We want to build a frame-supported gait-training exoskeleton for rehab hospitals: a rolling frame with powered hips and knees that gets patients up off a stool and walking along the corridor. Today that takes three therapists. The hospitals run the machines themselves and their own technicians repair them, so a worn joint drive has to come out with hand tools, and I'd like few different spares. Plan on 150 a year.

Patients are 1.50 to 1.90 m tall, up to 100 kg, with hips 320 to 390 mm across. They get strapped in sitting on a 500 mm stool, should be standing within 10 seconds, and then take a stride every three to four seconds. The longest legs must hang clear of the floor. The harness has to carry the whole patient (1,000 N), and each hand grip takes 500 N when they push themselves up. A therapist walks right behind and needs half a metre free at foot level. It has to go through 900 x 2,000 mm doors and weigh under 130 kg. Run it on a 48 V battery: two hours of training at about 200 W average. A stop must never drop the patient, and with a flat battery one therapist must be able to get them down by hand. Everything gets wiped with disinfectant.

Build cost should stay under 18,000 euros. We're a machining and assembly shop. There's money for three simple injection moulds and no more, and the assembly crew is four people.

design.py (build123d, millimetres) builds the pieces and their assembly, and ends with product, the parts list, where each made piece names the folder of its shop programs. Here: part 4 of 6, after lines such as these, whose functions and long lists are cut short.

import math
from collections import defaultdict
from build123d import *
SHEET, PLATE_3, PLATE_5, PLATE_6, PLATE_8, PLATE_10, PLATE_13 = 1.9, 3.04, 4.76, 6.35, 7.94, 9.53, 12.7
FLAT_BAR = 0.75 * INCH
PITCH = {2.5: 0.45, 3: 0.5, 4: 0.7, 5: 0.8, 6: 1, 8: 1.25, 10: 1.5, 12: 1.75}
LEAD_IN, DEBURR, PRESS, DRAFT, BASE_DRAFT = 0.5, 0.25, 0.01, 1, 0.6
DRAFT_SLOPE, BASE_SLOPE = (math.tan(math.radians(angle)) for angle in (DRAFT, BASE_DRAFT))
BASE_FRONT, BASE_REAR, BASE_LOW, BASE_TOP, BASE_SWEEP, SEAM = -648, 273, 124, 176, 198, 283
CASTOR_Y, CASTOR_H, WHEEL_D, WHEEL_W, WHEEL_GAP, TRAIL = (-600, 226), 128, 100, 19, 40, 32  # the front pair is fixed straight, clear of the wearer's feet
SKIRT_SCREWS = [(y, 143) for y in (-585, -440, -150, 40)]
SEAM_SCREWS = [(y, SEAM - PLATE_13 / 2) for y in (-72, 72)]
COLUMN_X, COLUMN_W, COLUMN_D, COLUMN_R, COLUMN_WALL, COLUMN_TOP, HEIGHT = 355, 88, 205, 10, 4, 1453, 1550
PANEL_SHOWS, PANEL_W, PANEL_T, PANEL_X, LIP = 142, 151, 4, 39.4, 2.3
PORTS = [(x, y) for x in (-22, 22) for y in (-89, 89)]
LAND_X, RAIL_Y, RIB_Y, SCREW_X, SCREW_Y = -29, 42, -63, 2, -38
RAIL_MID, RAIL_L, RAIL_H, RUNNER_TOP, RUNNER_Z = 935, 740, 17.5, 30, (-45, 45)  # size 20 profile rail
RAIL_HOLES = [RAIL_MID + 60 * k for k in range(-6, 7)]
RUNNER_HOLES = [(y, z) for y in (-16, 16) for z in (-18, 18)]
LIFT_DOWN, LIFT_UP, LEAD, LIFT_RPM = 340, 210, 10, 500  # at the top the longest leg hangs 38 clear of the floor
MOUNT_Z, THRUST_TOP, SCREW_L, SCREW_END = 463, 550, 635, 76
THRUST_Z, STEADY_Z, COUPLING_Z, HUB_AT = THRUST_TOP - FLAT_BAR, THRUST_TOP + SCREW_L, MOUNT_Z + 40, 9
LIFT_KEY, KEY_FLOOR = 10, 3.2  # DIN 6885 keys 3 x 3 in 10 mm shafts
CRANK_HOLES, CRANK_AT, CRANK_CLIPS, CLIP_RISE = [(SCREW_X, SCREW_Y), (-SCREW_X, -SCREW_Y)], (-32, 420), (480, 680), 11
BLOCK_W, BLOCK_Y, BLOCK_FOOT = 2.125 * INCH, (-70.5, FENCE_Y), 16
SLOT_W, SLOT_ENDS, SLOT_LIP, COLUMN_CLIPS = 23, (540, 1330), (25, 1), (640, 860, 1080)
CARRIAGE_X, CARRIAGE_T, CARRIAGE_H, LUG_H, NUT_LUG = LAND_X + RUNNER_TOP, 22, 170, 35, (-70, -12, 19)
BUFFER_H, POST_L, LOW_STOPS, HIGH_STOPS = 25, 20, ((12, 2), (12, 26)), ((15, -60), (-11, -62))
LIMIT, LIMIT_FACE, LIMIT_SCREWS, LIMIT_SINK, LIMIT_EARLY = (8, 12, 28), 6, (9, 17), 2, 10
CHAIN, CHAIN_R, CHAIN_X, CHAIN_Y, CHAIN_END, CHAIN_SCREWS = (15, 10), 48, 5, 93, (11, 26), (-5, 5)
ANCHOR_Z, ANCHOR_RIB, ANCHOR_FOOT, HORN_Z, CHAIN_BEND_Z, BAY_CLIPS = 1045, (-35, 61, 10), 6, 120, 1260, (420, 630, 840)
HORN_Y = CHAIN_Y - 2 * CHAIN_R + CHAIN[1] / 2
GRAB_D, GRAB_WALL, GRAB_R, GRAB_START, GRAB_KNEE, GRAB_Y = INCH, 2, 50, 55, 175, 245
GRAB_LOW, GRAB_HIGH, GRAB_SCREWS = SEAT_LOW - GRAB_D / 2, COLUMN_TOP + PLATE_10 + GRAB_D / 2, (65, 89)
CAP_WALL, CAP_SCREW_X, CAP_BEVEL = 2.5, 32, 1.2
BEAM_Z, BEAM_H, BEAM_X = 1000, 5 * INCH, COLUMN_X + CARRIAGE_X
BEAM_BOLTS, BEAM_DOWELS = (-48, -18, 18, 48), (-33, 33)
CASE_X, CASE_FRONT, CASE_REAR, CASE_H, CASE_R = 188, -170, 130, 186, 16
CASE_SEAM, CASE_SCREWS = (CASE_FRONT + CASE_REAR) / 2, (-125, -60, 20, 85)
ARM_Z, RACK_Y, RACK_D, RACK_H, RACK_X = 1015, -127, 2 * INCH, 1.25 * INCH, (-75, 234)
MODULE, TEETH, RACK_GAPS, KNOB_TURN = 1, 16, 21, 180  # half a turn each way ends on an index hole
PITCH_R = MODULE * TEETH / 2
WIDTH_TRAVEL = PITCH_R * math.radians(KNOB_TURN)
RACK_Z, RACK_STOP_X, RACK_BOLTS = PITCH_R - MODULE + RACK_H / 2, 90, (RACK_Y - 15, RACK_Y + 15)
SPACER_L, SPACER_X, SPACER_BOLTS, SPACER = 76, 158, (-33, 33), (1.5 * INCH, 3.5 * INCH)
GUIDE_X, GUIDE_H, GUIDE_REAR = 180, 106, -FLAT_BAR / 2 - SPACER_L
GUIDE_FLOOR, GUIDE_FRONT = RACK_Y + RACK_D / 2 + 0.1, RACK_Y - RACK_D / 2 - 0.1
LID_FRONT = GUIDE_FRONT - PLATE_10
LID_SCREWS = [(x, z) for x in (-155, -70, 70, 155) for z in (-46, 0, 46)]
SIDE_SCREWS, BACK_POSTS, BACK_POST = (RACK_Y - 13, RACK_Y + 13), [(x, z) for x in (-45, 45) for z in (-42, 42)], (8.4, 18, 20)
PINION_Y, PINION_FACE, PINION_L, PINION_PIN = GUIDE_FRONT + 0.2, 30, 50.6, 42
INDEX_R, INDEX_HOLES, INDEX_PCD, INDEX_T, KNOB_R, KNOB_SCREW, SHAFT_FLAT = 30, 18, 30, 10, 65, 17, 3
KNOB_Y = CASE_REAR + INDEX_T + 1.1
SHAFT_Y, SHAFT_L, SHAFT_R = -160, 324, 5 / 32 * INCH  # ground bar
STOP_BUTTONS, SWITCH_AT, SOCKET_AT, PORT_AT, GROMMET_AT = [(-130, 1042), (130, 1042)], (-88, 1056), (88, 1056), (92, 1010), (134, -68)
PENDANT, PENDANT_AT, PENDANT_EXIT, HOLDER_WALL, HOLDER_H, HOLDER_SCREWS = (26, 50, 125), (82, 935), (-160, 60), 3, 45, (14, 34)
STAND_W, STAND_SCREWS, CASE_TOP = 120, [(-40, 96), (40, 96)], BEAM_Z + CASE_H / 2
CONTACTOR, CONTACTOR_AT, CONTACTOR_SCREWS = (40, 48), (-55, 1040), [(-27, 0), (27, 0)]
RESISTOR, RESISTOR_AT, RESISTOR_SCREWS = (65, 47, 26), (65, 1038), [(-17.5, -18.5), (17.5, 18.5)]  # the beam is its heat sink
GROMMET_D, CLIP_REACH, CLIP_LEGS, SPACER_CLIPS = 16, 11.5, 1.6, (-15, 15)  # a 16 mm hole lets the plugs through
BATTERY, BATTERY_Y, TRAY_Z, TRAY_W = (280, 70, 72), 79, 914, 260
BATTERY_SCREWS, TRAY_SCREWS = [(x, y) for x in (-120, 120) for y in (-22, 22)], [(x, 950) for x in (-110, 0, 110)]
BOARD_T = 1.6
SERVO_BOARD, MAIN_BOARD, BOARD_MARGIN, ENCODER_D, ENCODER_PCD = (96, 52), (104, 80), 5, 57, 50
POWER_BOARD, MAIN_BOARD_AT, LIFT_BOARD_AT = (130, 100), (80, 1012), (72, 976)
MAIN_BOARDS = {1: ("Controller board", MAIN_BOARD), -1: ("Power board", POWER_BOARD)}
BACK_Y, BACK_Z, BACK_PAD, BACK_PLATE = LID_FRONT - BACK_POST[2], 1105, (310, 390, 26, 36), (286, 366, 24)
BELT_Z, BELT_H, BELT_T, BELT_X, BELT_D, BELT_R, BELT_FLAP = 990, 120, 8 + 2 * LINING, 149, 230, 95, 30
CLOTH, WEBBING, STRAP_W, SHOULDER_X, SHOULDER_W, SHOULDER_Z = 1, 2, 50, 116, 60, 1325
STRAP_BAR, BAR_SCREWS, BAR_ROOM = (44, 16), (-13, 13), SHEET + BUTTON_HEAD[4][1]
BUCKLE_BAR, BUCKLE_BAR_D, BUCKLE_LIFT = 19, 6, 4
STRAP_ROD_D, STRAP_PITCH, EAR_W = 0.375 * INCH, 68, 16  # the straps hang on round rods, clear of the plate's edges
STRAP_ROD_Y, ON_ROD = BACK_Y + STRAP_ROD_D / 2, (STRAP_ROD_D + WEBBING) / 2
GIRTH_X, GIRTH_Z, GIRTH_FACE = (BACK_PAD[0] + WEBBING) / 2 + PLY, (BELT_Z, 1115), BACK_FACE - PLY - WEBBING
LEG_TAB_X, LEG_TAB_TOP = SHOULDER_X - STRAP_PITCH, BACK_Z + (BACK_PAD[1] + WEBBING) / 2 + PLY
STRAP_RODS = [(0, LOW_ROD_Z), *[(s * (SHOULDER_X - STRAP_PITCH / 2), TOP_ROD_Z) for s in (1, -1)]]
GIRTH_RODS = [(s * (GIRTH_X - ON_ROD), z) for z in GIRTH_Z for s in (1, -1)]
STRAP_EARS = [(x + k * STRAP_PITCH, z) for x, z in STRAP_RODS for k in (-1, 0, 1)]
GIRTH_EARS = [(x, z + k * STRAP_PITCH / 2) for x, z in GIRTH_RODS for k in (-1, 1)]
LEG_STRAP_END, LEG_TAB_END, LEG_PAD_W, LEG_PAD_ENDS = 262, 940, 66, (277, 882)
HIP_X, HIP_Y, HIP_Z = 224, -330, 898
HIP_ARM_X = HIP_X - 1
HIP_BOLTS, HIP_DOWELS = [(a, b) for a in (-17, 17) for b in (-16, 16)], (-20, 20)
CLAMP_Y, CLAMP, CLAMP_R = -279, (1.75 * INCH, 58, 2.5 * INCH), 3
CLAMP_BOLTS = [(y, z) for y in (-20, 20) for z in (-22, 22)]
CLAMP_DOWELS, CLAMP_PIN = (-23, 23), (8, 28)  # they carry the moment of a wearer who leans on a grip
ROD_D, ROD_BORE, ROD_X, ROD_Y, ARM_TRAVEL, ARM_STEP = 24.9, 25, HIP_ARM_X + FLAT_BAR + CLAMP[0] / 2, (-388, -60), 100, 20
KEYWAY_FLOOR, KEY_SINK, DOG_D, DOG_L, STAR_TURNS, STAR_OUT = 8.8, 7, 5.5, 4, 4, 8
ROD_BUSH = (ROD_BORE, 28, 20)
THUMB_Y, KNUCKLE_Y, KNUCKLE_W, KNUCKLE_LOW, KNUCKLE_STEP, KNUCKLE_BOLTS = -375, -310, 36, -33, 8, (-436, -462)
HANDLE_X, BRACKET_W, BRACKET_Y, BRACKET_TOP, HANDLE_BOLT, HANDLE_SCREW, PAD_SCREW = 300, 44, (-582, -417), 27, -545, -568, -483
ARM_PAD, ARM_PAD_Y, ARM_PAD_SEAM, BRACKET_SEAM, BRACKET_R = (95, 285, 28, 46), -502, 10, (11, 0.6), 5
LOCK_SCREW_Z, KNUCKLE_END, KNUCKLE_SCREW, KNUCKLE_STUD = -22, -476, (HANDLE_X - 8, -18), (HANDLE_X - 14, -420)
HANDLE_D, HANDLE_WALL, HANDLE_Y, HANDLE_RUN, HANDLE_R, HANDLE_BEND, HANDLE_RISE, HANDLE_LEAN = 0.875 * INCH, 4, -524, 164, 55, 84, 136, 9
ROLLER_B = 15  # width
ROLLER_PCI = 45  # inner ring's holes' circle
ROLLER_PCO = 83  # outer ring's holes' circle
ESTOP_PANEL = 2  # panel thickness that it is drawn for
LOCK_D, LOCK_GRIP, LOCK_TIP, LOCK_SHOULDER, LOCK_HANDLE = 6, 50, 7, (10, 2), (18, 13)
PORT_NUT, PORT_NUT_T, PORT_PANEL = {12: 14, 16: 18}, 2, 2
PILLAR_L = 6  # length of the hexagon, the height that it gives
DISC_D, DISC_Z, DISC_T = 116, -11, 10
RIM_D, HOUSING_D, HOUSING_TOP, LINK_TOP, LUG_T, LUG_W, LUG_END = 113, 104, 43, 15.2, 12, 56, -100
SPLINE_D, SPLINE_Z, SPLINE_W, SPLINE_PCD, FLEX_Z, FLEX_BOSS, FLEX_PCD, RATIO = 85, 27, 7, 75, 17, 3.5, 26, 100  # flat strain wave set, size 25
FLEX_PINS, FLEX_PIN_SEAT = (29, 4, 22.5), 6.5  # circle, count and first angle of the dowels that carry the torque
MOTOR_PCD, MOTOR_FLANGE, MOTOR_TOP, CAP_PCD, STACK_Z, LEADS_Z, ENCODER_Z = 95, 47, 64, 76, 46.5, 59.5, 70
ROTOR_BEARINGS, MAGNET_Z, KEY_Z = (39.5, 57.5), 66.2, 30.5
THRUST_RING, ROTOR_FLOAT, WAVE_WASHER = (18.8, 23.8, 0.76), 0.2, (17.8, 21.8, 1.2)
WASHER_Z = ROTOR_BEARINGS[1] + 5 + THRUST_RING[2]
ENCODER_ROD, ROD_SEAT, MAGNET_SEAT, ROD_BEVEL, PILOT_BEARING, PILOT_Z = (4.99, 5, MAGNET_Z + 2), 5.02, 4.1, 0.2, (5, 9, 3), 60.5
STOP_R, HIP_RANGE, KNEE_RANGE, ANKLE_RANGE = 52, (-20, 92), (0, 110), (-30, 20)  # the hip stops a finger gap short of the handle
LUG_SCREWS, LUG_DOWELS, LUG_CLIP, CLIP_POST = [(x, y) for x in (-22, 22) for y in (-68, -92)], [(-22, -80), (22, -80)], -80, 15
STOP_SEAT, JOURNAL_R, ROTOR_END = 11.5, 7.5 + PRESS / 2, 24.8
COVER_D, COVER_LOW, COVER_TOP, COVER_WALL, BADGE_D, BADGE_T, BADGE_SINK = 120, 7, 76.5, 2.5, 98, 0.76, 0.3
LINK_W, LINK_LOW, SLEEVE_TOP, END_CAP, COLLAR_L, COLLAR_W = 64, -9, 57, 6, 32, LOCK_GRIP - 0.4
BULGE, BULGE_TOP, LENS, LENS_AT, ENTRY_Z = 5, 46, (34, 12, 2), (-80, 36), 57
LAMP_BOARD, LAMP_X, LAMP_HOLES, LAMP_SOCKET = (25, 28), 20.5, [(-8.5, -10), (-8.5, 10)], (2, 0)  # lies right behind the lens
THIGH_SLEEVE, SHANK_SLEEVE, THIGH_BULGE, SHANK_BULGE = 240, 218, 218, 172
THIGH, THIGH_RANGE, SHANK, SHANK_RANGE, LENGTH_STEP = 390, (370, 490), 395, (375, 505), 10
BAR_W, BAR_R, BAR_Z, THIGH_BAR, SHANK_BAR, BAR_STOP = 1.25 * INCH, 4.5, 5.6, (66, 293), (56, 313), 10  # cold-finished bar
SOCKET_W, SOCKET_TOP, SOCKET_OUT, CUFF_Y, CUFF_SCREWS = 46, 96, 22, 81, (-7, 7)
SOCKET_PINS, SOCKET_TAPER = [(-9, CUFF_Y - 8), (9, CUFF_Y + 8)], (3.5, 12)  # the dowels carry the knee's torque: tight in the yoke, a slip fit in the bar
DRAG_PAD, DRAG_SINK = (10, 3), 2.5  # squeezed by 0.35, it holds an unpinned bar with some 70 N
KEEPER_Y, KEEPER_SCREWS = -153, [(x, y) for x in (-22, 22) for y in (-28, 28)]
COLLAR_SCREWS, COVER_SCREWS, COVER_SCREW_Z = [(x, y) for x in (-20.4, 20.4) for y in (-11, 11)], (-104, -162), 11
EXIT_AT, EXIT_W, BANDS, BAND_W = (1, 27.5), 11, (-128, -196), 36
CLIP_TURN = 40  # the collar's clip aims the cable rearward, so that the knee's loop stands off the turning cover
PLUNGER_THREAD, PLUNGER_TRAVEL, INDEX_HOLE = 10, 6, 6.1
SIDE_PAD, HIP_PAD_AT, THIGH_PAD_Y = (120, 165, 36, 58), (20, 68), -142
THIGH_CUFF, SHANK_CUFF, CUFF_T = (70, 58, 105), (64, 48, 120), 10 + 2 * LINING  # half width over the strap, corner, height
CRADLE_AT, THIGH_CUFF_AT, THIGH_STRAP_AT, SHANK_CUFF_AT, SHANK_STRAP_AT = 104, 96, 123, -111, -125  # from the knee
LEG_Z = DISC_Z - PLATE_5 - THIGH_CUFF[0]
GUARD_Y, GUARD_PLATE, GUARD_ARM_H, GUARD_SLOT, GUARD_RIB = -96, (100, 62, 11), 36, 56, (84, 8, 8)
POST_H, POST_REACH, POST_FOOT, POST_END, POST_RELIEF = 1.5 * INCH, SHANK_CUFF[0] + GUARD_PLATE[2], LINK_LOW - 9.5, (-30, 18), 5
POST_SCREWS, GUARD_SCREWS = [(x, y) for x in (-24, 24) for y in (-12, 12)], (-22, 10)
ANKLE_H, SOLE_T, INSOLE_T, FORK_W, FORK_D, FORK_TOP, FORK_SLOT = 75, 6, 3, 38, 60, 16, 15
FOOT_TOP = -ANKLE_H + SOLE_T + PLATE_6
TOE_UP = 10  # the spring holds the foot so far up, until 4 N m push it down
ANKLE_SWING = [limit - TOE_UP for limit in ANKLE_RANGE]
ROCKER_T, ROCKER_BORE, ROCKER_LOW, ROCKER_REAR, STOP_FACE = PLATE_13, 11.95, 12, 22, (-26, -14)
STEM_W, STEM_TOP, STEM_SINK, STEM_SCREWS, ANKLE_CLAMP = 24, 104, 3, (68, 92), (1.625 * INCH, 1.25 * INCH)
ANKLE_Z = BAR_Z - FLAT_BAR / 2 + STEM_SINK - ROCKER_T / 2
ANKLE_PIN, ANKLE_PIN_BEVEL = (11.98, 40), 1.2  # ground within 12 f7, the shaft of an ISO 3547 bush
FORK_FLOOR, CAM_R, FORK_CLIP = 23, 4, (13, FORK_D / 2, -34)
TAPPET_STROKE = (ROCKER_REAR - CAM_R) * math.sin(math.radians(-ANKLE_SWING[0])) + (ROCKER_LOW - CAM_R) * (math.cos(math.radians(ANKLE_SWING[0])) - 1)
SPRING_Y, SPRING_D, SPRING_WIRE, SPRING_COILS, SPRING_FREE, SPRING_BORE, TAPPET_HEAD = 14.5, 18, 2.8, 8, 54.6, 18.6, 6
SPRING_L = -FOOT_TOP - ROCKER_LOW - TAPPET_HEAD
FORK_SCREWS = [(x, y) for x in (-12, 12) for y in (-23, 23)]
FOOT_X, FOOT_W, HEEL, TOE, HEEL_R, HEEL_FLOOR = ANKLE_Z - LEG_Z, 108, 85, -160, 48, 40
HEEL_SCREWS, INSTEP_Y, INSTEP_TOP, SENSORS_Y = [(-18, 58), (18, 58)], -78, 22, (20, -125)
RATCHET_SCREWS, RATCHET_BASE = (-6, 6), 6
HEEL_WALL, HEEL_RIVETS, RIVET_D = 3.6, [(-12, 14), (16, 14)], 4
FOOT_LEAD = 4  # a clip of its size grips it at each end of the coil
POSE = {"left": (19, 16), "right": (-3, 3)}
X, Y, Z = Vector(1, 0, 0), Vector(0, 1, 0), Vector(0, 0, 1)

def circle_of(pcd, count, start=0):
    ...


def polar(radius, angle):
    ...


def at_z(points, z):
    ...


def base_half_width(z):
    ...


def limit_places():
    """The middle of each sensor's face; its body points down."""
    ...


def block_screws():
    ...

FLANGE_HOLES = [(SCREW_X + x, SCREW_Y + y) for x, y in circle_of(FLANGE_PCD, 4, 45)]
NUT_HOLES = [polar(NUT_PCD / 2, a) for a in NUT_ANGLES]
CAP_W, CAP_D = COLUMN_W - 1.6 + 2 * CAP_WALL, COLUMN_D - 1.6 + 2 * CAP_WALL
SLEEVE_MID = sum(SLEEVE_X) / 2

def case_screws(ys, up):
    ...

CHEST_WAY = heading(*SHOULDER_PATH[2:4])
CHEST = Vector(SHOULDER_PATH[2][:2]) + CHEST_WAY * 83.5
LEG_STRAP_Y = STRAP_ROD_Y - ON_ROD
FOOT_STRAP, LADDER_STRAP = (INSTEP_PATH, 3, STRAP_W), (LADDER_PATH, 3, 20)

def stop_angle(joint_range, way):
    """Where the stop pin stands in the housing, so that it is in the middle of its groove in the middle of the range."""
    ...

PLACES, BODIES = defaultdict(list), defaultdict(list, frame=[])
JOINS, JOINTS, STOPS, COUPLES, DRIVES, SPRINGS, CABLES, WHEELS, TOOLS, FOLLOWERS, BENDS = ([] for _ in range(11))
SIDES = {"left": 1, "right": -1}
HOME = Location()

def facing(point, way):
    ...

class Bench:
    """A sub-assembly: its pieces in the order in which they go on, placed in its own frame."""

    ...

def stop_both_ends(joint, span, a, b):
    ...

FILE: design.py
def build_base(side):
    base = Bench(f"{side} side", Pos(SIDES[side] * COLUMN_X, 0, 0), "frame")
    tube = base.put("Base tube")
    base.step([base.copy("Castor boss", Pos(0, y, CASTOR_H), join=(tube, "weld")) for y in CASTOR_Y], Z)  # MIG fillets
    pedestal = base.put("Pedestal", way=Z, join=(tube, "weld"))
    base.put("Column seat", way=Z, join=(pedestal, "weld"))
    for end, y, kind in zip(("front", "rear"), CASTOR_Y, ("Fixed castor", "Castor")):
        steers, wheel = end == "rear", f"{side} {end} wheel"
        swivel = f"{side} {end} castor" if steers else "frame"
        pedals = [("Brake pedal", -9), ("Steer pedal", 9)] if steers else [("Fixed castor pedal", -9)]
        castor, axle = base.aside(end, Pos(0, y), swivel), (0, TRAIL, WHEEL_D / 2)
        tyres = [castor.copy(f"{kind} tyre", facing(axle, X) * Pos(0, 0, s * (WHEEL_GAP + WHEEL_W) / 2), wheel) for s in (-1, 1)]
        base.step([castor.copy(f"{kind} stem", body="frame"), castor.copy(f"{kind} hood"), *[castor.copy(pedal, Pos(x, 0)) for pedal, x in pedals],
                   castor.copy(f"{kind} wheels", facing(axle, X), wheel), *tyres], -Z, 40)
        if steers:
            castor.joint(swivel, "hinge", "frame", swivel, (0, 0, 105), Z)
        castor.joint(wheel, "hinge", swivel, wheel, axle, X)
        WHEELS.append([wheel, *tyres])
    base.put("Base cover", way=Z, travel=170)
    for s in (-1, 1):
        base.fit("Button screw M3x8", [(s * (base_half_width(z) + 0.02), y, z) for y, z in SKIRT_SCREWS + SEAM_SCREWS], X * s)
    return base


def chain_end(bench, y, z, s, body=None):
    bench.put("Drag chain", Pos(CHAIN_X, y, z) * Rot(0, 0, 90 - 90 * s), Y * s, 30, body)
    bench.fit("Sunk screw M3x8", [(CHAIN_X, y + 2 * s, z + along) for along in CHAIN_SCREWS], Y * s, 30, body)


def build_column(side):
    """Both columns are the same, turned half round."""
    column, spindle = Bench(f"{side} column", Pos(SIDES[side] * COLUMN_X, 0, 0) * Rot(0, 0, 90 - 90 * SIDES[side]), "frame"), f"{side} lift screw"
    on_axis, nut_z = lambda z: Pos(SCREW_X, SCREW_Y, z), BEAM_Z - CARRIAGE_H / 2
    tube = column.put("Column")
    lips = [column.copy(f"{hand.title()} slot lip", Pos(COLUMN_WALL - COLUMN_W / 2, 0), join=(tube, "glue")) for hand in SIDES]
    BENDS.extend([lip, "Lift beam-1"] for lip in column.step(lips, X))
    for z in COLUMN_CLIPS:
        column.clip((LAND_X, RIB_Y, z), X, -Y, 4)
    for z in limit_places():
        column.put("Limit switch", Pos(LAND_X, RIB_Y, z), X)
        column.fit("Button screw M3x12", [(LAND_X + LIMIT[0] - LIMIT_SINK, RIB_Y, z - below) for below in LIMIT_SCREWS], X)
    column.step([column.copy("Wall clip", Pos(CHAIN_X, COLUMN_D / 2 - COLUMN_WALL, z) * Rot(0, 0, 180), join=(tube, "glue")) for z in BAY_CLIPS], -Y, 40)
    anchor = column.aside("chain")
    anchor.put("Chain anchor", Pos(0, 0, ANCHOR_Z))
    chain_end(anchor, CHAIN_Y - CHAIN[1] / 2, ANCHOR_Z, 1)
    column.take(anchor, Z, 440)
    column.fit("Button screw M4x10", [(ANCHOR_RIB[0] + ANCHOR_FOOT, ANCHOR_RIB[1], ANCHOR_Z + z) for z in CHAIN_SCREWS], X)
    column.step([column.copy("Guide rail", Pos(LAND_X, RAIL_Y, RAIL_MID))], X)
    column.fit("Cap screw M5x16", [(LAND_X + 9, RAIL_Y, z) for z in RAIL_HOLES], X)
    column.step([column.copy("Runner block", Pos(LAND_X, RAIL_Y, BEAM_Z + z), "lift") for z in RUNNER_Z], Z, 560)

    drive = column.aside("screw")
    drive.put("Carriage", Pos(0, 0, BEAM_Z), body="lift")
    chain_end(drive, HORN_Y, BEAM_Z + HORN_Z, -1, "lift")
    screw, nut = drive.step([drive.copy("Ball screw", on_axis(THRUST_TOP), spindle), drive.copy("Ball nut", on_axis(nut_z), "lift")], -Z, 380)
    drive.fit("Cap screw M5x20", [(SCREW_X + x, SCREW_Y + y, nut_z - 10) for x, y in NUT_HOLES], -Z, body="lift")
    thrust = drive.aside("thrust end")
    block = thrust.put("Thrust block", Pos(0, 0, THRUST_Z))
    for z in (THRUST_TOP - 16, THRUST_TOP - 8):
        thrust.step([thrust.copy("Thrust bearing outer ring", on_axis(z), join=(block, "press")), thrust.copy("Thrust bearing inner ring", on_axis(z), spindle, (screw, "press"))], Z)
    thrust.put("Bearing cap", on_axis(THRUST_TOP), Z)
    thrust.fit("Sunk screw M4x10", at_z(FLANGE_HOLES, THRUST_TOP + PLATE_3), Z)
    steady = drive.aside("steady end")
    steady.put("Steady block", Pos(0, 0, STEADY_Z))
    drive.step([drive.copy("Steady bearing outer ring", on_axis(STEADY_Z)), drive.copy("Steady bearing inner ring", on_axis(STEADY_Z), spindle, (screw, "press"))], Z)
    for end, stops, way in ((thrust, at_z(LOW_STOPS, THRUST_TOP), Z), (steady, at_z(HIGH_STOPS, STEADY_Z), -Z)):
        for piece, at in zip(("Buffer", "Stop post"), stops):
            end.fit(piece, [at], way)
        drive.take(end, -way, 130)
    drive.fit("Lock nut M12", [(SCREW_X, SCREW_Y, THRUST_TOP - 16)], -Z, body=spindle)
    drive.put("Lift key", on_axis(COUPLING_Z + HUB_AT) * Pos(KEY_FLOOR, 0), X, 20, spindle)
    drive.put("Coupling", on_axis(COUPLING_Z), -Z, body=spindle)
    gear = drive.aside("motor")
    gear.put("Motor mount", Pos(0, 0, MOUNT_Z))
    motor = gear.step([gear.copy("Lift motor", on_axis(MOUNT_Z)), gear.copy("Lift motor shaft", on_axis(MOUNT_Z), spindle)], -Z)
    gear.fit("Cap screw M4x25", at_z(FLANGE_HOLES, MOUNT_Z + FLAT_BAR), Z)
    gear.put("Lift key", on_axis(COUPLING_Z - HUB_AT) * Pos(KEY_FLOOR, 0), X, 20, spindle)
    drive.take(gear, -Z)
    drive.fit("Set screw M5x6", [(SCREW_X + KEY_FLOOR + 9, SCREW_Y, COUPLING_Z + z) for z in (-HUB_AT, HUB_AT)], X, body=spindle)
    column.take(drive, X)
    column.fit("Cap screw M6x25", [(LAND_X + BLOCK_FOOT, y, z) for y, z in block_screws()], X)
    column.fit("Cap screw M5x16", [(CARRIAGE_X + CARRIAGE_T - 11, RAIL_Y + y, BEAM_Z + mid + z) for mid in RUNNER_Z for y, z in RUNNER_HOLES], X, body="lift")
    column.joint(spindle, "hinge", "frame", spindle, (SCREW_X, SCREW_Y, THRUST_TOP - 8), Z)
    COUPLES.append({"follows": spindle, "drive": "lift", "ratio": -360 / LEAD, "between": [screw, nut], "unit": True})
    if side == "left":
        column.joint("lift", "slide", "frame", "lift", (LAND_X + 12, RAIL_Y, BEAM_Z), Z, (-LIFT_DOWN, LIFT_UP), after=sitting(80, 60))
        DRIVES.append({"joint": "lift", "by": motor, "rated": 2800, "peak": 3600, "speed": LIFT_RPM * LEAD // 60, "brake": True})  # both columns together
    wire_column(column, side)
    return column


def close_side(robot, side, column):
    """What goes on once the beam is in: its bolts, the panel, the head and the grab rail."""
    s, x = SIDES[side], SIDES[side] * COLUMN_X
    robot.fit("Cap screw M8x30", [column.point(CARRIAGE_X + CARRIAGE_T - 9, 0, BEAM_Z + z) for z in BEAM_BOLTS], X * s, body="lift")
    robot.put("Wood panel", Pos(x + s * PANEL_X, 0, SEAM), Z, 1200, join=(f"Column seat-{1 if s > 0 else 2}", "rests"))
    robot.put("Head plate", Pos(x, 0, COLUMN_TOP), Z)
    robot.fit("Cap screw M10x30", [(x + a, y, COLUMN_TOP + PLATE_10) for a, y in PORTS], Z)
    rail = robot.aside(f"{side} rail", Pos(x, 0))
    tube = rail.put("Grab rail")
    rail.step([rail.copy("Rail plug", Pos(0, GRAB_START, z) * REARWARD, join=(tube, "glue")) for z in (GRAB_LOW, GRAB_HIGH)], -Y)
    robot.take(rail, Y)
    robot.fit("Cap screw M6x35", [(x, GRAB_SCREWS[1], GRAB_LOW - GRAB_D / 2)], -Z, 150)
    robot.fit("Cap screw M6x35", [(x, y, GRAB_HIGH + GRAB_D / 2) for y in GRAB_SCREWS], Z)
    cap = robot.put("Column cap", Pos(x, 0, COLUMN_TOP), Z)
    robot.fit("Button screw M3x8", [(x + a * CAP_SCREW_X, CAP_D / 2, COLUMN_TOP + PLATE_10 / 2) for a in (-1, 1)], Y)
    for plug, way in (("Crank plug", s), ("Blind plug", -s)):
        robot.fit(plug, [(x + way * SCREW_X, way * SCREW_Y, HEIGHT)], Z, 30, join=(cap, "snap"))
    # Emergency lowering: the cranks go through the red plugs' holes onto the screws, and wind them through the shut brakes: 10 mm a turn, 40 N with a wearer
    clips = robot.step([robot.copy("Crank clip", Pos(x + CRANK_AT[0], COLUMN_D / 2, z), join=(f"Column-{1 if s > 0 else 2}", "glue")) for z in CRANK_CLIPS], Y, 30)
    crank = robot.put("Lowering crank", Pos(x + CRANK_AT[0], COLUMN_D / 2 + CLIP_RISE, CRANK_AT[1]), Y, 40)
    JOINS.extend([crank, clip, "snap"] for clip in clips)


FORWARD, REARWARD = Rot(90, 0, 0), Rot(-90, 0, 0)


def pendant_place():
    return Pos(-GUIDE_X - PLATE_8 - HOLDER_WALL - 0.3 - PENDANT[0] / 2, *PENDANT_AT)


def build_pelvis():
    pelvis, knob = Bench("pelvis", HOME, "lift"), "width knob"
    on_axis = lambda y: Pos(0, y, ARM_Z) * REARWARD
    beam = pelvis.put("Lift beam")
    for s in (1, -1):
        pelvis.fit("Dowel 6x20", [(s * (BEAM_X - 10), 0, BEAM_Z + z) for z in BEAM_DOWELS], X * s, join=(beam, "press"))
        pelvis.board("Servo board", SERVO_BOARD, lift_board(s))
    for piece, (x, z), screws in (("Contactor", CONTACTOR_AT, CONTACTOR_SCREWS), ("Brake resistor", RESISTOR_AT, RESISTOR_SCREWS)):
        pelvis.put(piece, Pos(x, -FLAT_BAR / 2, z) * FORWARD, -Y)
        pelvis.fit("Cap screw M4x10", [(x + a, -FLAT_BAR / 2 - 3, z + b) for a, b in screws], -Y)
    guide = pelvis.aside("guide")
    case = guide.put("Guide case", Pos(0, 0, ARM_Z))
    guide.fit("Bush 8", [(0, GUIDE_REAR, ARM_Z)], Y, join=(case, "press"))
    gear = guide.aside("shaft", body=knob)
    gear.put("Width shaft", on_axis(SHAFT_Y))
    pinion = gear.put("Pinion", on_axis(PINION_Y), -Y)
    gear.fit("Cross pin 3x12", [(-6, PINION_Y + PINION_PIN, ARM_Z)], X, join=(pinion, "press"))
    guide.take(gear, -Y, 330)
    for side, s in SIDES.items():
        name, mount = f"{side} width", f"{side} hip mount"
        rack = guide.put("Rack", Pos(0, 0, ARM_Z) * Rot(0, 90 - 90 * s, 0), -Y, body=mount)
        head, = guide.fit("Cap screw M5x10", [(s * RACK_STOP_X, RACK_Y - RACK_D / 2, ARM_Z + s * RACK_Z)], -Y, body=mount)
        pelvis.joint(name, "slide", "lift", mount, (s * RACK_STOP_X, RACK_Y, ARM_Z + s * RACK_Z), X * s, (-WIDTH_TRAVEL, WIDTH_TRAVEL))
        COUPLES.append({"follows": name, "drive": knob, "ratio": math.radians(PITCH_R), "between": [rack, pinion]})
    cover = guide.aside("lid")
    lid = cover.put("Guide lid", Pos(0, GUIDE_FRONT, ARM_Z) * FORWARD)
    cover.fit("Bush 8", [(0, LID_FRONT, ARM_Z)], -Y, join=(lid, "press"))
    guide.take(cover, -Y)
    guide.fit("Button screw M6x20", [(x, LID_FRONT, ARM_Z + z) for x, z in LID_SCREWS], -Y)
    pelvis.step([pelvis.copy("Guide spacer", Pos(s * SPACER_X, -FLAT_BAR / 2, ARM_Z) * FORWARD) for s in (1, -1)], -Y)
    for s in (1, -1):
        for z, toward in zip(SPACER_CLIPS, (-Y, Y)):
            pelvis.clip((s * (SPACER_X - SPACER[0] / 2), GROMMET_AT[1] + CLIP_REACH, ARM_Z + z), X * -s, toward)
    pelvis.take(guide, -Y, 270)
    pelvis.fit("Cap screw M8x110", [(s * SPACER_X, FLAT_BAR / 2, ARM_Z + z) for s in (1, -1) for z in SPACER_BOLTS], Y, 120)
    for s, board in MAIN_BOARDS.items():
        pelvis.board(*board, main_board(s))
    pelvis.put("Battery tray", way=Y)
    pelvis.fit("Button screw M4x10", [(x, FLAT_BAR / 2 + SHEET, z) for x, z in TRAY_SCREWS], Y)
    pelvis.put("Battery", Pos(0, BATTERY_Y, TRAY_Z + SHEET / 2), Y, 150)
    pelvis.fit("Button screw M4x10", [(x, BATTERY_Y + y, TRAY_Z - SHEET / 2) for x, y in BATTERY_SCREWS], -Z)
    for s in (1, -1):
        panel = pelvis.put("Side panel", Pos(s * (GUIDE_X + PLATE_8 / 2), 0), X * s, 200)
        pelvis.fit("Cap screw M5x16", [(s * (GUIDE_X + PLATE_8), y, ARM_Z) for y in SIDE_SCREWS], X * s)
        pelvis.put("Window bezel", Pos(s * (GUIDE_X + PLATE_8 + 1.5), 0, ARM_Z), X * s, join=(panel, "glue"))

    front = pelvis.aside("front")
    shell = front.put("Front shell")
    front.put("Seam seal", Pos(0, CASE_SEAM, CASE_TOP - SHEET / 2), Y, 30)
    front.fit("Grommet", [(s * GROMMET_AT[0], GROMMET_AT[1], BEAM_Z - CASE_H / 2) for s in (1, -1)], -Z, join=(shell, "snap"))
    pelvis.take(front, -Y, 170)
    rear = pelvis.aside("rear")
    shell = rear.put("Rear shell")
    ring = rear.put("Index ring", on_axis(CASE_REAR), Y)
    rear.fit("Button screw M4x10", [(x, CASE_REAR - SHEET, ARM_Z + z) for x, z in circle_of(INDEX_PCD, 4, 45)], -Y)
    rear.fit("Bush 8", [(0, CASE_REAR + INDEX_T, ARM_Z)], Y, join=(ring, "press"))
    for x, z in STOP_BUTTONS:
        place = Pos(x, CASE_REAR, z) * REARWARD
        rear.step([rear.copy("Stop button body", place), rear.copy("Stop button head", place)], Y)
        rear.put("Stop button nut", place * Pos(0, 0, ESTOP_PANEL - SHEET), -Y)
        rear.put("Stop button contacts", place, -Y)
    rear.put("Main switch", Pos(SWITCH_AT[0], CASE_REAR, SWITCH_AT[1]) * REARWARD, Y, join=(shell, "snap"))
    for piece, (x, z) in (("Charge socket", SOCKET_AT), ("Tablet socket", PORT_AT)):
        rear.put(piece, facing((x, CASE_REAR - SHEET, z), Y), -Y, 30)
        rear.fit(f"{piece} nut", [(x, CASE_REAR - PORT_PANEL, z)], Y)
    rear.fit("Strain relief", [(*PENDANT_EXIT, CASE_TOP - CASE_H)], -Z, join=(shell, "snap"))
    rear.put("Tablet stand", way=Z)
    rear.fit("Button screw M4x10", at_z(STAND_SCREWS, CASE_TOP + SHEET), Z)
    rear.fit("Nut M4", at_z(STAND_SCREWS, CASE_TOP - SHEET), -Z, 20)
    pelvis.take(rear, Y, 200)
    for up in (1, -1):
        pelvis.fit("Button screw M4x10", case_screws(CASE_SCREWS, up), Z * up)
    parked = pendant_place()
    holder = pelvis.put("Pendant holder", parked, -X)
    pelvis.fit("Sunk screw M4x8", [(-GUIDE_X - PLATE_8 - HOLDER_WALL, PENDANT_AT[0], PENDANT_AT[1] + z) for z in HOLDER_SCREWS], -X)
    pelvis.put("Pendant", parked, Z, join=(holder, "rests"))
    pelvis.put("Width knob", on_axis(KNOB_Y), Y, body=knob)
    pelvis.fit("Set screw M6x6", [(SHAFT_FLAT + 6, KNOB_Y + KNOB_SCREW, ARM_Z)], X, 40, knob)
    pin = pelvis.plunger("width pin", (0, KNOB_Y + PLUNGER_THREAD, ARM_Z - INDEX_R), Y, body=knob)
    pelvis.joint(knob, "hinge", "lift", knob, (0, GUIDE_REAR, ARM_Z), Y, (-KNOB_TURN, KNOB_TURN), after={"width pin": PLUNGER_TRAVEL}, holds_by=[pin, ring])
    stop_both_ends(knob, (-KNOB_TURN, KNOB_TURN), head, lid)
    for side, s in SIDES.items():
        pelvis.put("Beam sleeve", Pos(s * SLEEVE_MID, 0, BEAM_Z), X * s, 190)
        pelvis.fit("Button screw M4x10", [(s * SLEEVE_MID, 0, BEAM_Z - BEAM_H / 2 - COVER_WALL)], -Z)
        pelvis.put("Hip arm", Pos(0, 0, ARM_Z) * Rot(0, 90 - 90 * s, 0), X * s, body=f"{side} hip mount")
        pelvis.fit("Cap screw M10x30", [(s * (HIP_ARM_X + FLAT_BAR), y, ARM_Z + s * RACK_Z) for y in RACK_BOLTS], X * s, body=f"{side} hip mount")
    wire_pelvis(pelvis)
    return pelvis

def build_arm(robot, side):
    s, mount, name = SIDES[side], f"{side} hip mount", f"{side} arm"
    guide = Bench(f"{name} clamp", Pos(s * ROD_X, CLAMP_Y, ARM_Z) * Rot(0, 0, 90 - 90 * s), mount)
    clamp = guide.put("Arm clamp")
    for y in (CLAMP[1] / 2, ROD_BUSH[2] - CLAMP[1] / 2):
        guide.fit("Rod bush", [(0, y, 0)], -Y, join=(clamp, "press"))
    dowels = [(s * (HIP_ARM_X + FLAT_BAR - CLAMP_PIN[1] / 2), CLAMP_Y, ARM_Z + z) for z in CLAMP_DOWELS]
    robot.fit("Dowel 8x28", dowels, X * s, body=mount, join=(f"Hip arm-{1 if s > 0 else 2}", "press"))
    robot.take(guide, X * s)
    robot.fit("Cap screw M6x50", [(s * (ROD_X + CLAMP[0] / 2 - 7), CLAMP_Y + y, ARM_Z + z) for y, z in CLAMP_BOLTS], X * s, body=mount)
    arm, x = Bench(name, Pos(0, 0, ARM_Z), name), s * HANDLE_X
    arm.put(f"{side.title()} knuckle")
    arm.fit("Button screw M4x8", [(s * KNUCKLE_SCREW[0], KNUCKLE_END, KNUCKLE_SCREW[1])], -Y)
    arm.fit("Cap screw M5x10", [(s * KNUCKLE_STUD[0], KNUCKLE_STUD[1], KNUCKLE_LOW)], -Z)
    rod = arm.put("Arm rod", Pos(s * ROD_X, 0) * Rot(0, 90 - 90 * s, 0), Y)
    arm.fit("Thumb screw", [(s * (ROD_X - KNUCKLE_W / 2), THUMB_Y, 0)], X * -s)
    arm.put("Arm bracket", Pos(x, 0), Z)
    arm.fit("Cap screw M8x45", [(x, y, KNUCKLE_LOW + 8.5) for y in KNUCKLE_BOLTS], -Z)
    plate = arm.put("Pad plate", Pos(x, ARM_PAD_Y, BRACKET_TOP), Z)
    arm.fit("Button screw M6x25", [(x, PAD_SCREW, KNUCKLE_STEP)], -Z)
    arm.put("Arm pad", Pos(x, ARM_PAD_Y, BRACKET_TOP + PLATE_6), Z, join=(plate, "glue"))
    handle = arm.aside("handle", Pos(x, HANDLE_Y) * Rot(0, -s * HANDLE_LEAN, 0))
    tube = handle.put(f"{side.title()} handle")
    tip = Pos(0, -HANDLE_RUN, HANDLE_R) * Rot(90 - HANDLE_BEND, 0, 0) * Pos(0, -HANDLE_R, HANDLE_RISE)
    handle.put("Grip", tip, Vector(0, *polar(1, 180 - HANDLE_BEND)), 140, join=(tube, "press"))
    arm.take(handle, -Y)
    arm.fit("Cap screw M6x60", [(x, HANDLE_BOLT, KNUCKLE_LOW + 6.2)], -Z)
    arm.fit("Set screw M8x16", [(x, HANDLE_SCREW, -HANDLE_D / 2 - 16)], -Z)
    arm.fit("Set screw M4x16", [(x + s * (4 + 16), HANDLE_SCREW, LOCK_SCREW_Z)], X * s)
    robot.take(arm, -Y, 320)
    key, = robot.fit("Cap screw M6x25", [(s * (HIP_ARM_X + KEY_SINK), CLAMP_Y, ARM_Z)], X * -s, 40, mount)
    on_rod, lock = (s * (ROD_X + ROD_D / 2), CLAMP_Y, ARM_Z), f"{name} screw"
    pin, = robot.fit("Star screw", [on_rod], X * s, 30, lock)
    robot.joint(lock, "screw", mount, lock, on_rod, X * s, (0, 360 * STAR_OUT), pitch=PITCH[8], comes_out=True)
    robot.joint(name, "slide", mount, name, (s * ROD_X, CLAMP_Y, ARM_Z), -Y, (0, ARM_TRAVEL), after={lock: 360 * STAR_TURNS}, holds_by=[pin, rod])
    stop_both_ends(name, (0, ARM_TRAVEL), key, rod)


def build_drive(limb, name, upper, plate, span, flexed, way):
    """The housing and motor ride on the limb; the output is fast to the link above. way: the sense of flexion about z."""
    rotor, up = f"{name} rotor", lambda z: Pos(0, 0, z)
    housing = limb.put("Drive housing")
    output, heads_in = Rot(0, 0, -way * flexed), up(ROLLER_B) * Rot(180, 0, 22.5)
    limb.step([limb.copy("Output bearing outer ring", heads_in), limb.copy("Output bearing inner ring", output * heads_in, upper)], -Z)
    limb.fit("Cap screw M4x16", at_z(circle_of(ROLLER_PCO, 8, 22.5), 4.4), -Z)
    limb.fit("Stop pin 5x16", [(*polar(STOP_R, stop_angle(span, way)), STOP_SEAT)], -Z, join=(housing, "press"))
    shaft = limb.put("Output shaft", output, -Z, body=upper)
    end = limb.put(plate, output, -Z, body=upper)
    limb.fit("Cap screw M4x16", at_z(circle_of(ROLLER_PCI, 8, 22.5 - way * flexed), DISC_Z + 4.2), -Z, body=upper)
    flexspline = limb.step([limb.copy("Circular spline", up(SPLINE_Z)), limb.copy("Flexspline", up(FLEX_Z) * output, upper)], Z)[1]
    limb.fit("Cap screw M3x12", at_z(circle_of(SPLINE_PCD, 12), SPLINE_Z + SPLINE_W), Z)
    limb.fit("Dowel 3x10", [(output * Pos(x, y, FLEX_Z - FLEX_PIN_SEAT)).position for x, y in circle_of(*FLEX_PINS)], Z, body=upper, join=(shaft, "press"))
    limb.fit("Cap screw M4x10", at_z(circle_of(FLEX_PCD, 8, -way * flexed), FLEX_Z + FLEX_BOSS), Z, body=upper)
    rod = limb.put("Encoder rod", way=Z, body=upper, join=(shaft, "glue"))
    limb.put("Output magnet", up(MAGNET_Z), Z, body=upper, join=(rod, "glue"))

    motor = limb.aside("motor")
    case = motor.put("Motor housing")
    motor.put("Lip seal", up(35), -Z, join=(case, "press"))
    motor.put("O-ring", up(40.2), -Z)
    stator = motor.put("Motor stator", up(STACK_Z), Z, join=(case, "glue"))
    spindle = motor.aside("rotor", body=rotor)
    axle = spindle.put("Rotor shaft")
    spindle.put("Rod seal", up(ROTOR_END), -Z, join=(axle, "press"))
    spindle.step([spindle.copy("Pilot bearing outer ring", up(PILOT_Z), join=(axle, "press")), spindle.copy("Pilot bearing inner ring", up(PILOT_Z), upper)], Z)
    magnets = spindle.put("Motor rotor", up(STACK_Z), Z, join=(axle, "glue"))
    rings = [spindle.step([spindle.copy("Rotor bearing outer ring", up(z), limb.body), spindle.copy("Rotor bearing inner ring", up(z), join=(axle, "press"))], side)[0]
             for z, side in zip(ROTOR_BEARINGS, (-Z, Z))]
    JOINS.append([rings[0], case, "press"])
    motor.take(spindle, Z)
    motor.put("Thrust ring", up(WASHER_Z - THRUST_RING[2]), Z)
    motor.put("Wave washer", up(WASHER_Z), Z)
    motor.put("Motor cap", way=Z)
    motor.fit("Cap screw M3x8", at_z(circle_of(CAP_PCD, 4, 45), MOTOR_TOP + 2), Z)
    motor.put("Rotor magnet ring", up(MAGNET_Z), Z, body=rotor, join=(axle, "glue"))
    motor.put("Key", Pos(4.2, 0, KEY_Z), X, 60, rotor)
    generator = motor.put("Wave generator", up(SPLINE_Z), -Z, body=rotor)
    motor.put("Circlip", up(SPLINE_Z - 1), -Z, body=rotor, join=(axle, "snap"))
    limb.take(motor, Z)
    limb.fit("Cap screw M3x10", at_z(circle_of(MOTOR_PCD, 6), MOTOR_FLANGE), Z)
    limb.put("Encoder board", up(ENCODER_Z), Z)
    limb.fit("Button screw M2.5x6", at_z(circle_of(ENCODER_PCD, 3, 90), ENCODER_Z + BOARD_T), Z)
    limb.joint(name, "hinge", upper, limb.body, (0, 0, ROLLER_B / 2), Z * way, [limit - flexed for limit in span])
    limb.joint(rotor, "hinge", limb.body, rotor, (0, 0, STACK_Z), Z * way)
    COUPLES.append({"follows": rotor, "drive": name, "ratio": RATIO, "between": [generator, flexspline], "unit": True})
    DRIVES.append({"joint": name, "by": [stator, magnets], "rated": 47, "peak": 91, "speed": 178, "brake": False})
    return end


def build_link(limb, side, kind, cover, sleeve, length, lengths, ends):
    """The channel, its sliding bar and lock, the servo board and the white cover."""
    s, name, slider = SIDES[side], f"{limb.body} length", f"{limb.body} bar"
    collar, turned_round = -sleeve - COLLAR_L / 2, Rot(0, 0, 90 - 90 * s)
    channel = limb.put(f"{kind} link", way=-Z)
    limb.fit("Dowel 5x20", at_z(LUG_DOWELS, LINK_TOP - 8), Z, join=(channel, "press"))
    limb.fit("Cap screw M5x20", at_z(LUG_SCREWS, LINK_TOP + LUG_T), Z)
    drag = limb.put("Drag pad", Pos(0, collar, 2 * BAR_Z - LINK_TOP - DRAG_SINK), Z, join=(channel, "glue"))
    limb.put("Keeper", Pos(0, KEEPER_Y, LINK_TOP), Z)
    limb.put("Collar cap", Pos(0, collar, LINK_TOP), Z)
    limb.fit("Button screw M4x16", at_z([(x, KEEPER_Y + y) for x, y in KEEPER_SCREWS] + [(x, collar + y) for x, y in COLLAR_SCREWS], LINK_TOP + PLATE_6), Z)
    bar = limb.put(f"{kind} bar", Pos(0, -length, BAR_Z), -Y, 200, slider)
    BENDS.append([drag, bar])
    head, = limb.fit("Cap screw M4x10", [(0, ends[1] - BAR_STOP - length, BAR_Z - FLAT_BAR / 2)], -Z, body=slider)
    lock, drawn_out = f"{limb.body} pin", LOCK_GRIP + LOCK_TIP
    pin, = limb.fit("Lock pin", [(s * COLLAR_W / 2, collar, BAR_Z)], X * s, body=lock)
    limb.joint(lock, "slide", limb.body, lock, (s * COLLAR_W / 2, collar, BAR_Z), X * s, (0, drawn_out), comes_out=True, holds_by=[pin, channel])  # its balls catch until its button is pressed
    span = [limit - length for limit in lengths]
    limb.joint(name, "slide", limb.body, slider, (0, collar, BAR_Z), -Y, span, after={"lift": LIFT_UP, lock: drawn_out}, holds_by=[pin, bar])
    stop_both_ends(name, span, head, channel)
    limb.board("Servo board", SERVO_BOARD, LIMB_BOARD)
    limb.fit("Standoff M5", [(0, LUG_CLIP, LINK_TOP + LUG_T)], Z)
    limb.board("Lamp board", LAMP_BOARD, lamp_board(s), LAMP_HOLES)
    limb.clip((0, LUG_CLIP, LINK_TOP + LUG_T + CLIP_POST), Z, X * s)
    limb.fit("Washer M5", [(0, collar, LINK_TOP + PLATE_6)], Z)
    limb.clip((0, collar, LINK_TOP + PLATE_6 + 1), Z, (X * s).rotate(Axis.Z, s * CLIP_TURN), 6 if kind == "Thigh" else FOOT_LEAD, "Cap screw M5x8")
    hood = limb.aside("cover")
    shell = hood.put(f"{side.title()} {cover} cover")
    hood.put("Cover disc", Pos(0, 0, COVER_TOP - BADGE_SINK), Z, join=(shell, "glue"))
    hood.put("Lamp lens", Pos(s * (LINK_W / 2 + BULGE), LENS_AT[0], COVER_LOW) * turned_round * Rot(0, -DRAFT, 0) * Pos(0, 0, LENS_AT[1] - COVER_LOW), X * s, join=(shell, "glue"))
    hood.fit("Cable boot", [(s * (COVER_D / 2 - (ENTRY_Z - COVER_LOW) * DRAFT_SLOPE - 0.5), 0, ENTRY_Z)], X * s, join=(shell, "snap"))
    hood.put("Sleeve end", Pos(0, END_CAP / 2 - sleeve) * turned_round, -Y, join=(shell, "glue"))
    limb.take(hood, Z)
    limb.fit("Button screw M3x8", [(-s * LINK_W / 2, y, COVER_SCREW_Z) for y in COVER_SCREWS], X * -s)
    limb.fit("Button screw M3x12", [(s * (LINK_W / 2 + BULGE), y, COVER_SCREW_Z) for y in COVER_SCREWS], X * s)


def build_loop(bench, kind, half, s=1):
    """Webbing that opens at its buckle: one end is sewn round a bar, and the adjuster grips the other."""
    loop = bench.aside("strap")
    buckle = loop.put("Buckle", Pos(0, -half - BUCKLE_LIFT) * FORWARD)
    return loop, loop.thread(f"{kind} strap", Rot(0, 90 - 90 * s, 0), (buckle, "tie"))


def build_pad(bench, name, strap, place=HOME):
    """Sewn flat, and then laid along its strap."""
    pad = bench.aside(f"{name.lower()} {len(PLACES[name]) + 1}", place)
    foam = pad.put(name)
    cover, lining = (pad.thread(f"{name} {cloth}", join=(foam, "glue")) for cloth in ("cover", "lining"))
    JOINS.append([pad.thread(f"{name} binding", join=(cover, "sew")), lining, "sew"])
    JOINS.append([cover, strap, "glue"])  # it comes off for washing: hook-and-loop tape
    bench.steps += [{"group": pad.name, "steps": pad.steps}, {"put": ["@" + pad.name], "in_place": "threaded"}]


def build_cuff(ring, kind, s, half, pad_place, way):
    """The loop is screwed to the limb; the pad covers the screws."""
    loop, strap = build_loop(ring, kind, half, s)
    ring.take(loop, way, 150)
    ring.anchor(Plane((s * (half - WEBBING), 0, 0), x_dir=Z, z_dir=X * -s).location)
    build_pad(ring, f"{kind} cuff", strap, Pos(-s * BAR_ROOM / 2, 0) * pad_place)
    return ring.steps


def build_side_pad(limb, place):
    """Foam in a sewn cloth cover, on the side toward the wearer."""
    pad = limb.aside("pad", place * Rot(0, 180, 0))
    backing = pad.put("Side pad backing")
    pad.put("Side pad", Pos(0, 0, CLOTH), Z, join=(backing, "glue"))
    pad.put("Side pad cover", Pos(0, 0, CLOTH), Z, join=(backing, "sew"))
    pad.thread("Side pad binding", join=(backing, "sew"))
    limb.take(pad, -Z, 60)
    return backing


def build_foot(shank, side, upright):
    s, name, bar = SIDES[side], f"{side} ankle", f"{side} shank bar"
    foot, plate_z, mid = shank.aside("foot", Pos(0, -SHANK, ANKLE_Z) * upright * Rot(-TOE_UP, 0, 0), f"{side} foot"), FOOT_TOP - PLATE_6, -s * FOOT_X
    plate = foot.put(f"{side.title()} footplate", Pos(0, 0, plate_z))
    housing, follower = foot.aside("fork"), f"{side} tappet"
    fork = housing.put(f"{side.title()} ankle fork")
    for a in (-1, 1):
        housing.fit("Ankle bush", [(a * FORK_W / 2, 0, 0)], X * a, join=(fork, "press"))
    tappet = housing.put("Tappet", Pos(0, SPRING_Y, -ROCKER_LOW), -Z, body=follower)
    spring = housing.put("Ankle spring", Pos(0, SPRING_Y, FOOT_TOP), -Z)
    SPRINGS.append({"copy": spring, "from": [foot.body, foot.point(0, SPRING_Y, FOOT_TOP)], "to": [follower, foot.point(0, SPRING_Y, FOOT_TOP + SPRING_L)]})
    foot.take(housing, Z)
    foot.fit("Sunk screw M5x16", at_z(FORK_SCREWS, plate_z), -Z)
    foot.put("Sole", Pos(0, 0, plate_z - SOLE_T / 2) * Rot(0, 90 - 90 * s, 0), -Z, join=(plate, "glue"))
    foot.fit("Sole sensor", [(mid, y, FOOT_TOP) for y in SENSORS_Y], Z, join=(plate, "glue"))
    foot.put("Insole", Pos(mid, 0, FOOT_TOP), Z, join=(plate, "glue"))
    heel = foot.aside("heel", Pos(mid, 0, FOOT_TOP))
    cup = heel.put("Heel cup")
    for a in (-1, 1):
        heel.fit("Snap rivet", [(a * (FOOT_W / 2 - (z - RIVET_D) * DRAFT_SLOPE), y, z) for y, z in HEEL_RIVETS], X * a, 20, join=(cup, "snap"))
    foot.take(heel, Z)
    foot.fit("Sunk screw M4x8", [(mid + x, y, FOOT_TOP + INSOLE_T) for x, y in HEEL_SCREWS], Z)
    binding = foot.aside("binding", Pos(mid, INSTEP_Y) * Rot(0, 0, 90 - 90 * s))
    instep, edge, level = binding.aside("instep"), FOOT_W / 2 + FOOT_STRAP[1], FOOT_TOP - PLATE_6 / 2
    instep.put("Foot strap", FORWARD)
    instep.put("Ratchet buckle", Pos(0, 0, INSTEP_TOP), Z)
    instep.fit("Button screw M4x8", [(x, 0, INSTEP_TOP - FOOT_STRAP[1]) for x in RATCHET_SCREWS], -Z)
    binding.take(instep, Z)
    binding.anchor(Plane((-edge, 0, level), x_dir=Y, z_dir=-X).location, "Button screw M3x10")
    binding.put("Ladder strap", FORWARD, X, 70)
    binding.fit("Button screw M3x8", [(edge, 0, level)], X)
    foot.steps += binding.steps
    rocker = foot.put("Ankle rocker", way=Z, body=bar)
    foot.step([foot.copy("Ankle washer", facing((a * ROCKER_T / 2, 0, 0), X * a), bar) for a in (-1, 1)], Z, 130)
    foot.fit("Ankle pin", [(-s * ANKLE_PIN[1] / 2, 0, 0)], X * s, body=bar, join=(rocker, "press"))
    foot.clip((s * FORK_CLIP[0], *FORK_CLIP[1:]), Y, X * -s, FOOT_LEAD, "Cap screw M5x8")
    shank.take(foot, -Y)
    shank.put("Ankle clamp", Pos(0, -SHANK, ANKLE_Z - ROCKER_T / 2), -Z, 40, bar)
    shank.fit("Sunk screw M6x40", [(0, y - SHANK, BAR_Z + FLAT_BAR / 2) for y in STEM_SCREWS], Z, body=bar)
    foot.joint(name, "hinge", bar, foot.body, (0, 0, 0), -X, ANKLE_SWING, after={"lift": LIFT_UP})
    foot.joint(follower, "slide", foot.body, follower, (0, SPRING_Y, -ROCKER_LOW - TAPPET_HEAD / 2), Z, (-TAPPET_STROKE, 0))
    FOLLOWERS.append({"joint": follower, "between": [tappet, rocker], "toward": 1})
    for joint, end, pair in ((name, ANKLE_SWING[0], [rocker, tappet]), (name, ANKLE_SWING[1], [rocker, fork]), (follower, -TAPPET_STROKE, [tappet, plate]), (follower, 0, [tappet, fork])):
        STOPS.append({"joint": joint, "at": end, "between": pair})
    TOOLS.append({"on": plate, "at": foot.point(mid, 0, FOOT_TOP), "payload_kg": 6})  # shank and foot of a 100 kg wearer
    return foot


def build_leg(robot, side):
    s, (hip, knee), mount = SIDES[side], POSE[side], f"{side} hip mount"
    outward = Plane((0, 0, 0), x_dir=Y * s, z_dir=X * s).location
    at_hip, upright, turned_round = Pos(s * HIP_X, HIP_Y, HIP_Z) * outward, outward.inverse(), Rot(0, 0, 90 - 90 * s)
    thigh = Bench(f"{side} thigh", at_hip * Rot(0, 0, -s * hip), f"{side} thigh")
    shank = Bench(f"{side} shank", thigh.frame * Pos(0, -THIGH) * Rot(0, 0, s * knee), f"{side} shank")
    slider = f"{side} thigh bar"
    plate = build_drive(thigh, f"{side} hip", mount, "Hip plate", HIP_RANGE, hip, -s)
    build_link(thigh, side, "Thigh", "hip", THIGH_SLEEVE, THIGH, THIGH_RANGE, THIGH_BAR)
    yoke = build_drive(shank, f"{side} knee", slider, "Knee yoke", KNEE_RANGE, knee, s)
    build_link(shank, side, "Shank", "knee", SHANK_SLEEVE, SHANK, SHANK_RANGE, SHANK_BAR)
    foot = build_foot(shank, side, upright)

    ahead, face = X * -s, -s * (POST_REACH + PLATE_8)
    shank.put("Guard post", Pos(0, GUARD_Y) * turned_round, -Z)
    shank.fit("Sunk screw M5x20", [(x, GUARD_Y + y, POST_FOOT) for x, y in POST_SCREWS], -Z)
    shank.put("Guard arm", Pos(face + s * PLATE_8 / 2, GUARD_Y), ahead)
    shank.fit("Button screw M6x20", [(face, GUARD_Y, z) for z in GUARD_SCREWS], ahead)
    shank.put("Guard plate", Pos(-s * SHANK_CUFF[0], GUARD_Y, LEG_Z) * Rot(0, 90 - 90 * s, 0), -Z, 120)
    shank.fit("Button screw M6x16", [(face, GUARD_Y, LEG_Z)], ahead)
    pad_place = Pos(0, 0, SHANK_CUFF_AT - SHANK_STRAP_AT) * Rot(0, 0, -90 * s)
    shank.steps += build_cuff(shank.aside("cuff", Pos(0, SHANK_STRAP_AT, LEG_Z) * upright * Rot(0, 0, -90 * s)), "Shank", s, SHANK_CUFF[0], pad_place, -Z)

    thigh.take(shank, -Y)
    thigh.fit("Dowel 5x30", [(x, y - THIGH, SOCKET_OUT - 31) for x, y in SOCKET_PINS], Z, body=slider, join=(yoke, "press"))
    ring = lambda y: Pos(0, y - THIGH, LEG_Z) * upright
    thigh.put("Cuff bracket", ring(CRADLE_AT) * turned_round, -Z, body=slider)
    thigh.fit("Sunk screw M5x25", [(0, CUFF_Y - THIGH + y, DISC_Z - PLATE_5) for y in CUFF_SCREWS], -Z, body=slider)
    thigh.steps += build_cuff(thigh.aside("cuff", ring(THIGH_STRAP_AT), slider), "Thigh", s, THIGH_CUFF[0], Pos(0, 0, THIGH_CUFF_AT - THIGH_STRAP_AT), -Z)
    pad = build_side_pad(thigh, Pos(0, THIGH_PAD_Y, LINK_LOW))
    thigh.step([thigh.copy("Pad band", Pos(0, y) * turned_round * FORWARD, join=(pad, "sew")) for y in BANDS], Z)  # the rear ends open by hook-and-loop tape
    robot.take(thigh, -Y, 600)
    robot.fit("Cap screw M6x16", [(s * (HIP_X + DISC_Z + 6.2), HIP_Y + y, ARM_Z + z) for y, z in HIP_BOLTS], X * -s, body=mount)
    robot.fit("Dowel 6x20", [(s * (HIP_ARM_X + 10), HIP_Y + y, ARM_Z) for y in HIP_DOWELS], X * -s, body=mount, join=(f"Hip arm-{1 if s > 0 else 2}", "press"))
    hip_side = Bench(f"{side} hip", at_hip, mount)
    JOINS.append([build_side_pad(hip_side, Pos(s * HIP_PAD_AT[0], HIP_PAD_AT[1], DISC_Z)), plate, "glue"])  # hook-and-loop tape
    robot.steps += hip_side.steps
    wire_leg(robot, thigh, shank, foot, s, mount, slider)


def build_harness(robot):
    """Every strap that carries the wearer ends in a sewn loop on a rod of the back plate, or is sewn to a girth that does."""
    harness, across = Bench("harness", HOME, "lift"), lambda x: Plane.YZ.offset(x).location
    back = harness.aside("back")
    plate = back.put("Back plate", Pos(0, BACK_Y, BACK_Z) * FORWARD)
    low, *tops = back.step([back.copy("Strap rod", Pos(x, STRAP_ROD_Y, z)) for x, z in STRAP_RODS], Y)
    sides = back.step([back.copy("Girth rod", Pos(x, STRAP_ROD_Y, z) * Rot(0, 90, 0)) for x, z in GIRTH_RODS], Y)
    back.fit("Sunk screw M5x16", [(x, BACK_Y - PLATE_6, z) for x, z in STRAP_EARS + GIRTH_EARS], -Y)
    harness.fit("Back spacer", [(x, LID_FRONT, ARM_Z + z) for x, z in BACK_POSTS], -Y)
    harness.take(back, -Y)
    harness.fit("Sunk screw M8x35", [(x, BACK_Y - PLATE_6, ARM_Z + z) for x, z in BACK_POSTS], -Y)
    pad = harness.aside("pad", Pos(0, BACK_Y - PLATE_6, BACK_Z) * FORWARD)
    foam = pad.put("Back pad", join=(plate, "glue"))  # it comes off: hook-and-loop tape
    pad.put("Back pad cover", way=Z, join=(foam, "glue"))
    harness.take(pad, -Y)
    girths = [harness.thread("Back girth", Pos(0, 0, z), (rod, "tie")) for z, rod in zip(GIRTH_Z, sides[::2])]
    JOINS.extend([girth, rod, "tie"] for girth, rod in zip(girths, sides[1::2]))
    belt = harness.aside("belt", Pos(0, GIRTH_FACE - BELT_D / 2, BELT_Z))
    loop, strap = build_loop(belt, "Waist", BELT_D / 2)
    JOINS.append([strap, girths[0], "sew"])
    belt.take(loop, -Y)
    build_pad(belt, "Waist belt", strap)
    harness.steps += belt.steps
    out, on_bar = CHEST_WAY.cross(Z), (BUCKLE_BAR_D + WEBBING) / 2
    for s, top in zip((1, -1), tops):
        brace, leg = harness.aside("brace", across(s * SHOULDER_X)), harness.aside("leg", Pos(s * STRAP_PITCH / 2, 0))
        buckle = brace.put("Buckle", Plane(CHEST + out * on_bar, x_dir=CHEST_WAY, z_dir=out).location, out, 40)
        upper, lower = brace.thread("Shoulder strap", join=(top, "tie")), brace.thread("Chest strap", join=(girths[1], "sew"))
        JOINS.extend([strap, buckle, "tie"] for strap in (upper, lower))
        build_pad(brace, "Shoulder pad", upper)
        buckle = leg.put("Buckle", Plane((0, LEG_STRAP_Y + on_bar, LEG_STRAP_END - BUCKLE_BAR), x_dir=Z, z_dir=Y).location, Y, 50)
        long = leg.thread("Leg strap", across(0), (low, "tie"))
        JOINS.append([long, buckle, "tie"])
        build_pad(leg, "Leg pad", long, across(0))
        harness.steps += brace.steps + leg.steps
        harness.thread("Leg tab", across(s * LEG_TAB_X), (top, "tie"))
    robot.steps += harness.steps


# Wiring: where the sockets lie on the boards

SERVO_SOCKETS = {"supply": (40, -9), "motor": (40, 8), "onward": (-40, -9), "bus in": (-23, -22), "bus out": (-34, -22), "encoder": (-4, 21.5), "lift encoder": (28, 22),
                 "sensors": (-43, 8), "brake": (-27, 21), "lamp": (7.5, 22)}
POWER_SOCKETS = {"drive": (-42, -38), "right": (-19, -39), "left": (8, -39), "lifts": (35, -39), "battery": (-56, -2), "charge": (-54, 14), "resistor": (56, -22),
                 "contactor": (-39, 15), "switch": (-28, 15), "stops": (-15, 15), "pendant": (4, 15), "controller": (34, 15)}
CONTROLLER_SOCKETS = {"supply": (-24, -33), "tablet": (20, -33)}
BUS_BESIDE = (12, 6)
LIMB_BOARD = Pos(0, KEEPER_Y, LINK_TOP + PLATE_6) * Rot(0, 0, 90)


def lift_board(s):
    return Pos(s * LIFT_BOARD_AT[0], -FLAT_BAR / 2, LIFT_BOARD_AT[1]) * FORWARD


def lamp_board(s):
    return Pos(s * LAMP_X, LENS_AT[0], LINK_TOP + LUG_T) * Rot(0, 0, 90 - 90 * s)


def main_board(s):
    return Pos(s * MAIN_BOARD_AT[0], FLAT_BAR / 2, MAIN_BOARD_AT[1]) * REARWARD


def socket(board, at, plug=8):
    """Where the wires leave an upright plug of this height."""
    return tuple((board * Pos(*at, PILLAR_L + BOARD_T + plug)).position)


def end_socket(board, name):
    """Where they leave one of the power plugs that lie flat at a servo board's ends."""
    x, y = SERVO_SOCKETS[name]
    return socket(board, (math.copysign(SERVO_BOARD[0] / 2 + 1, x), y), 3)
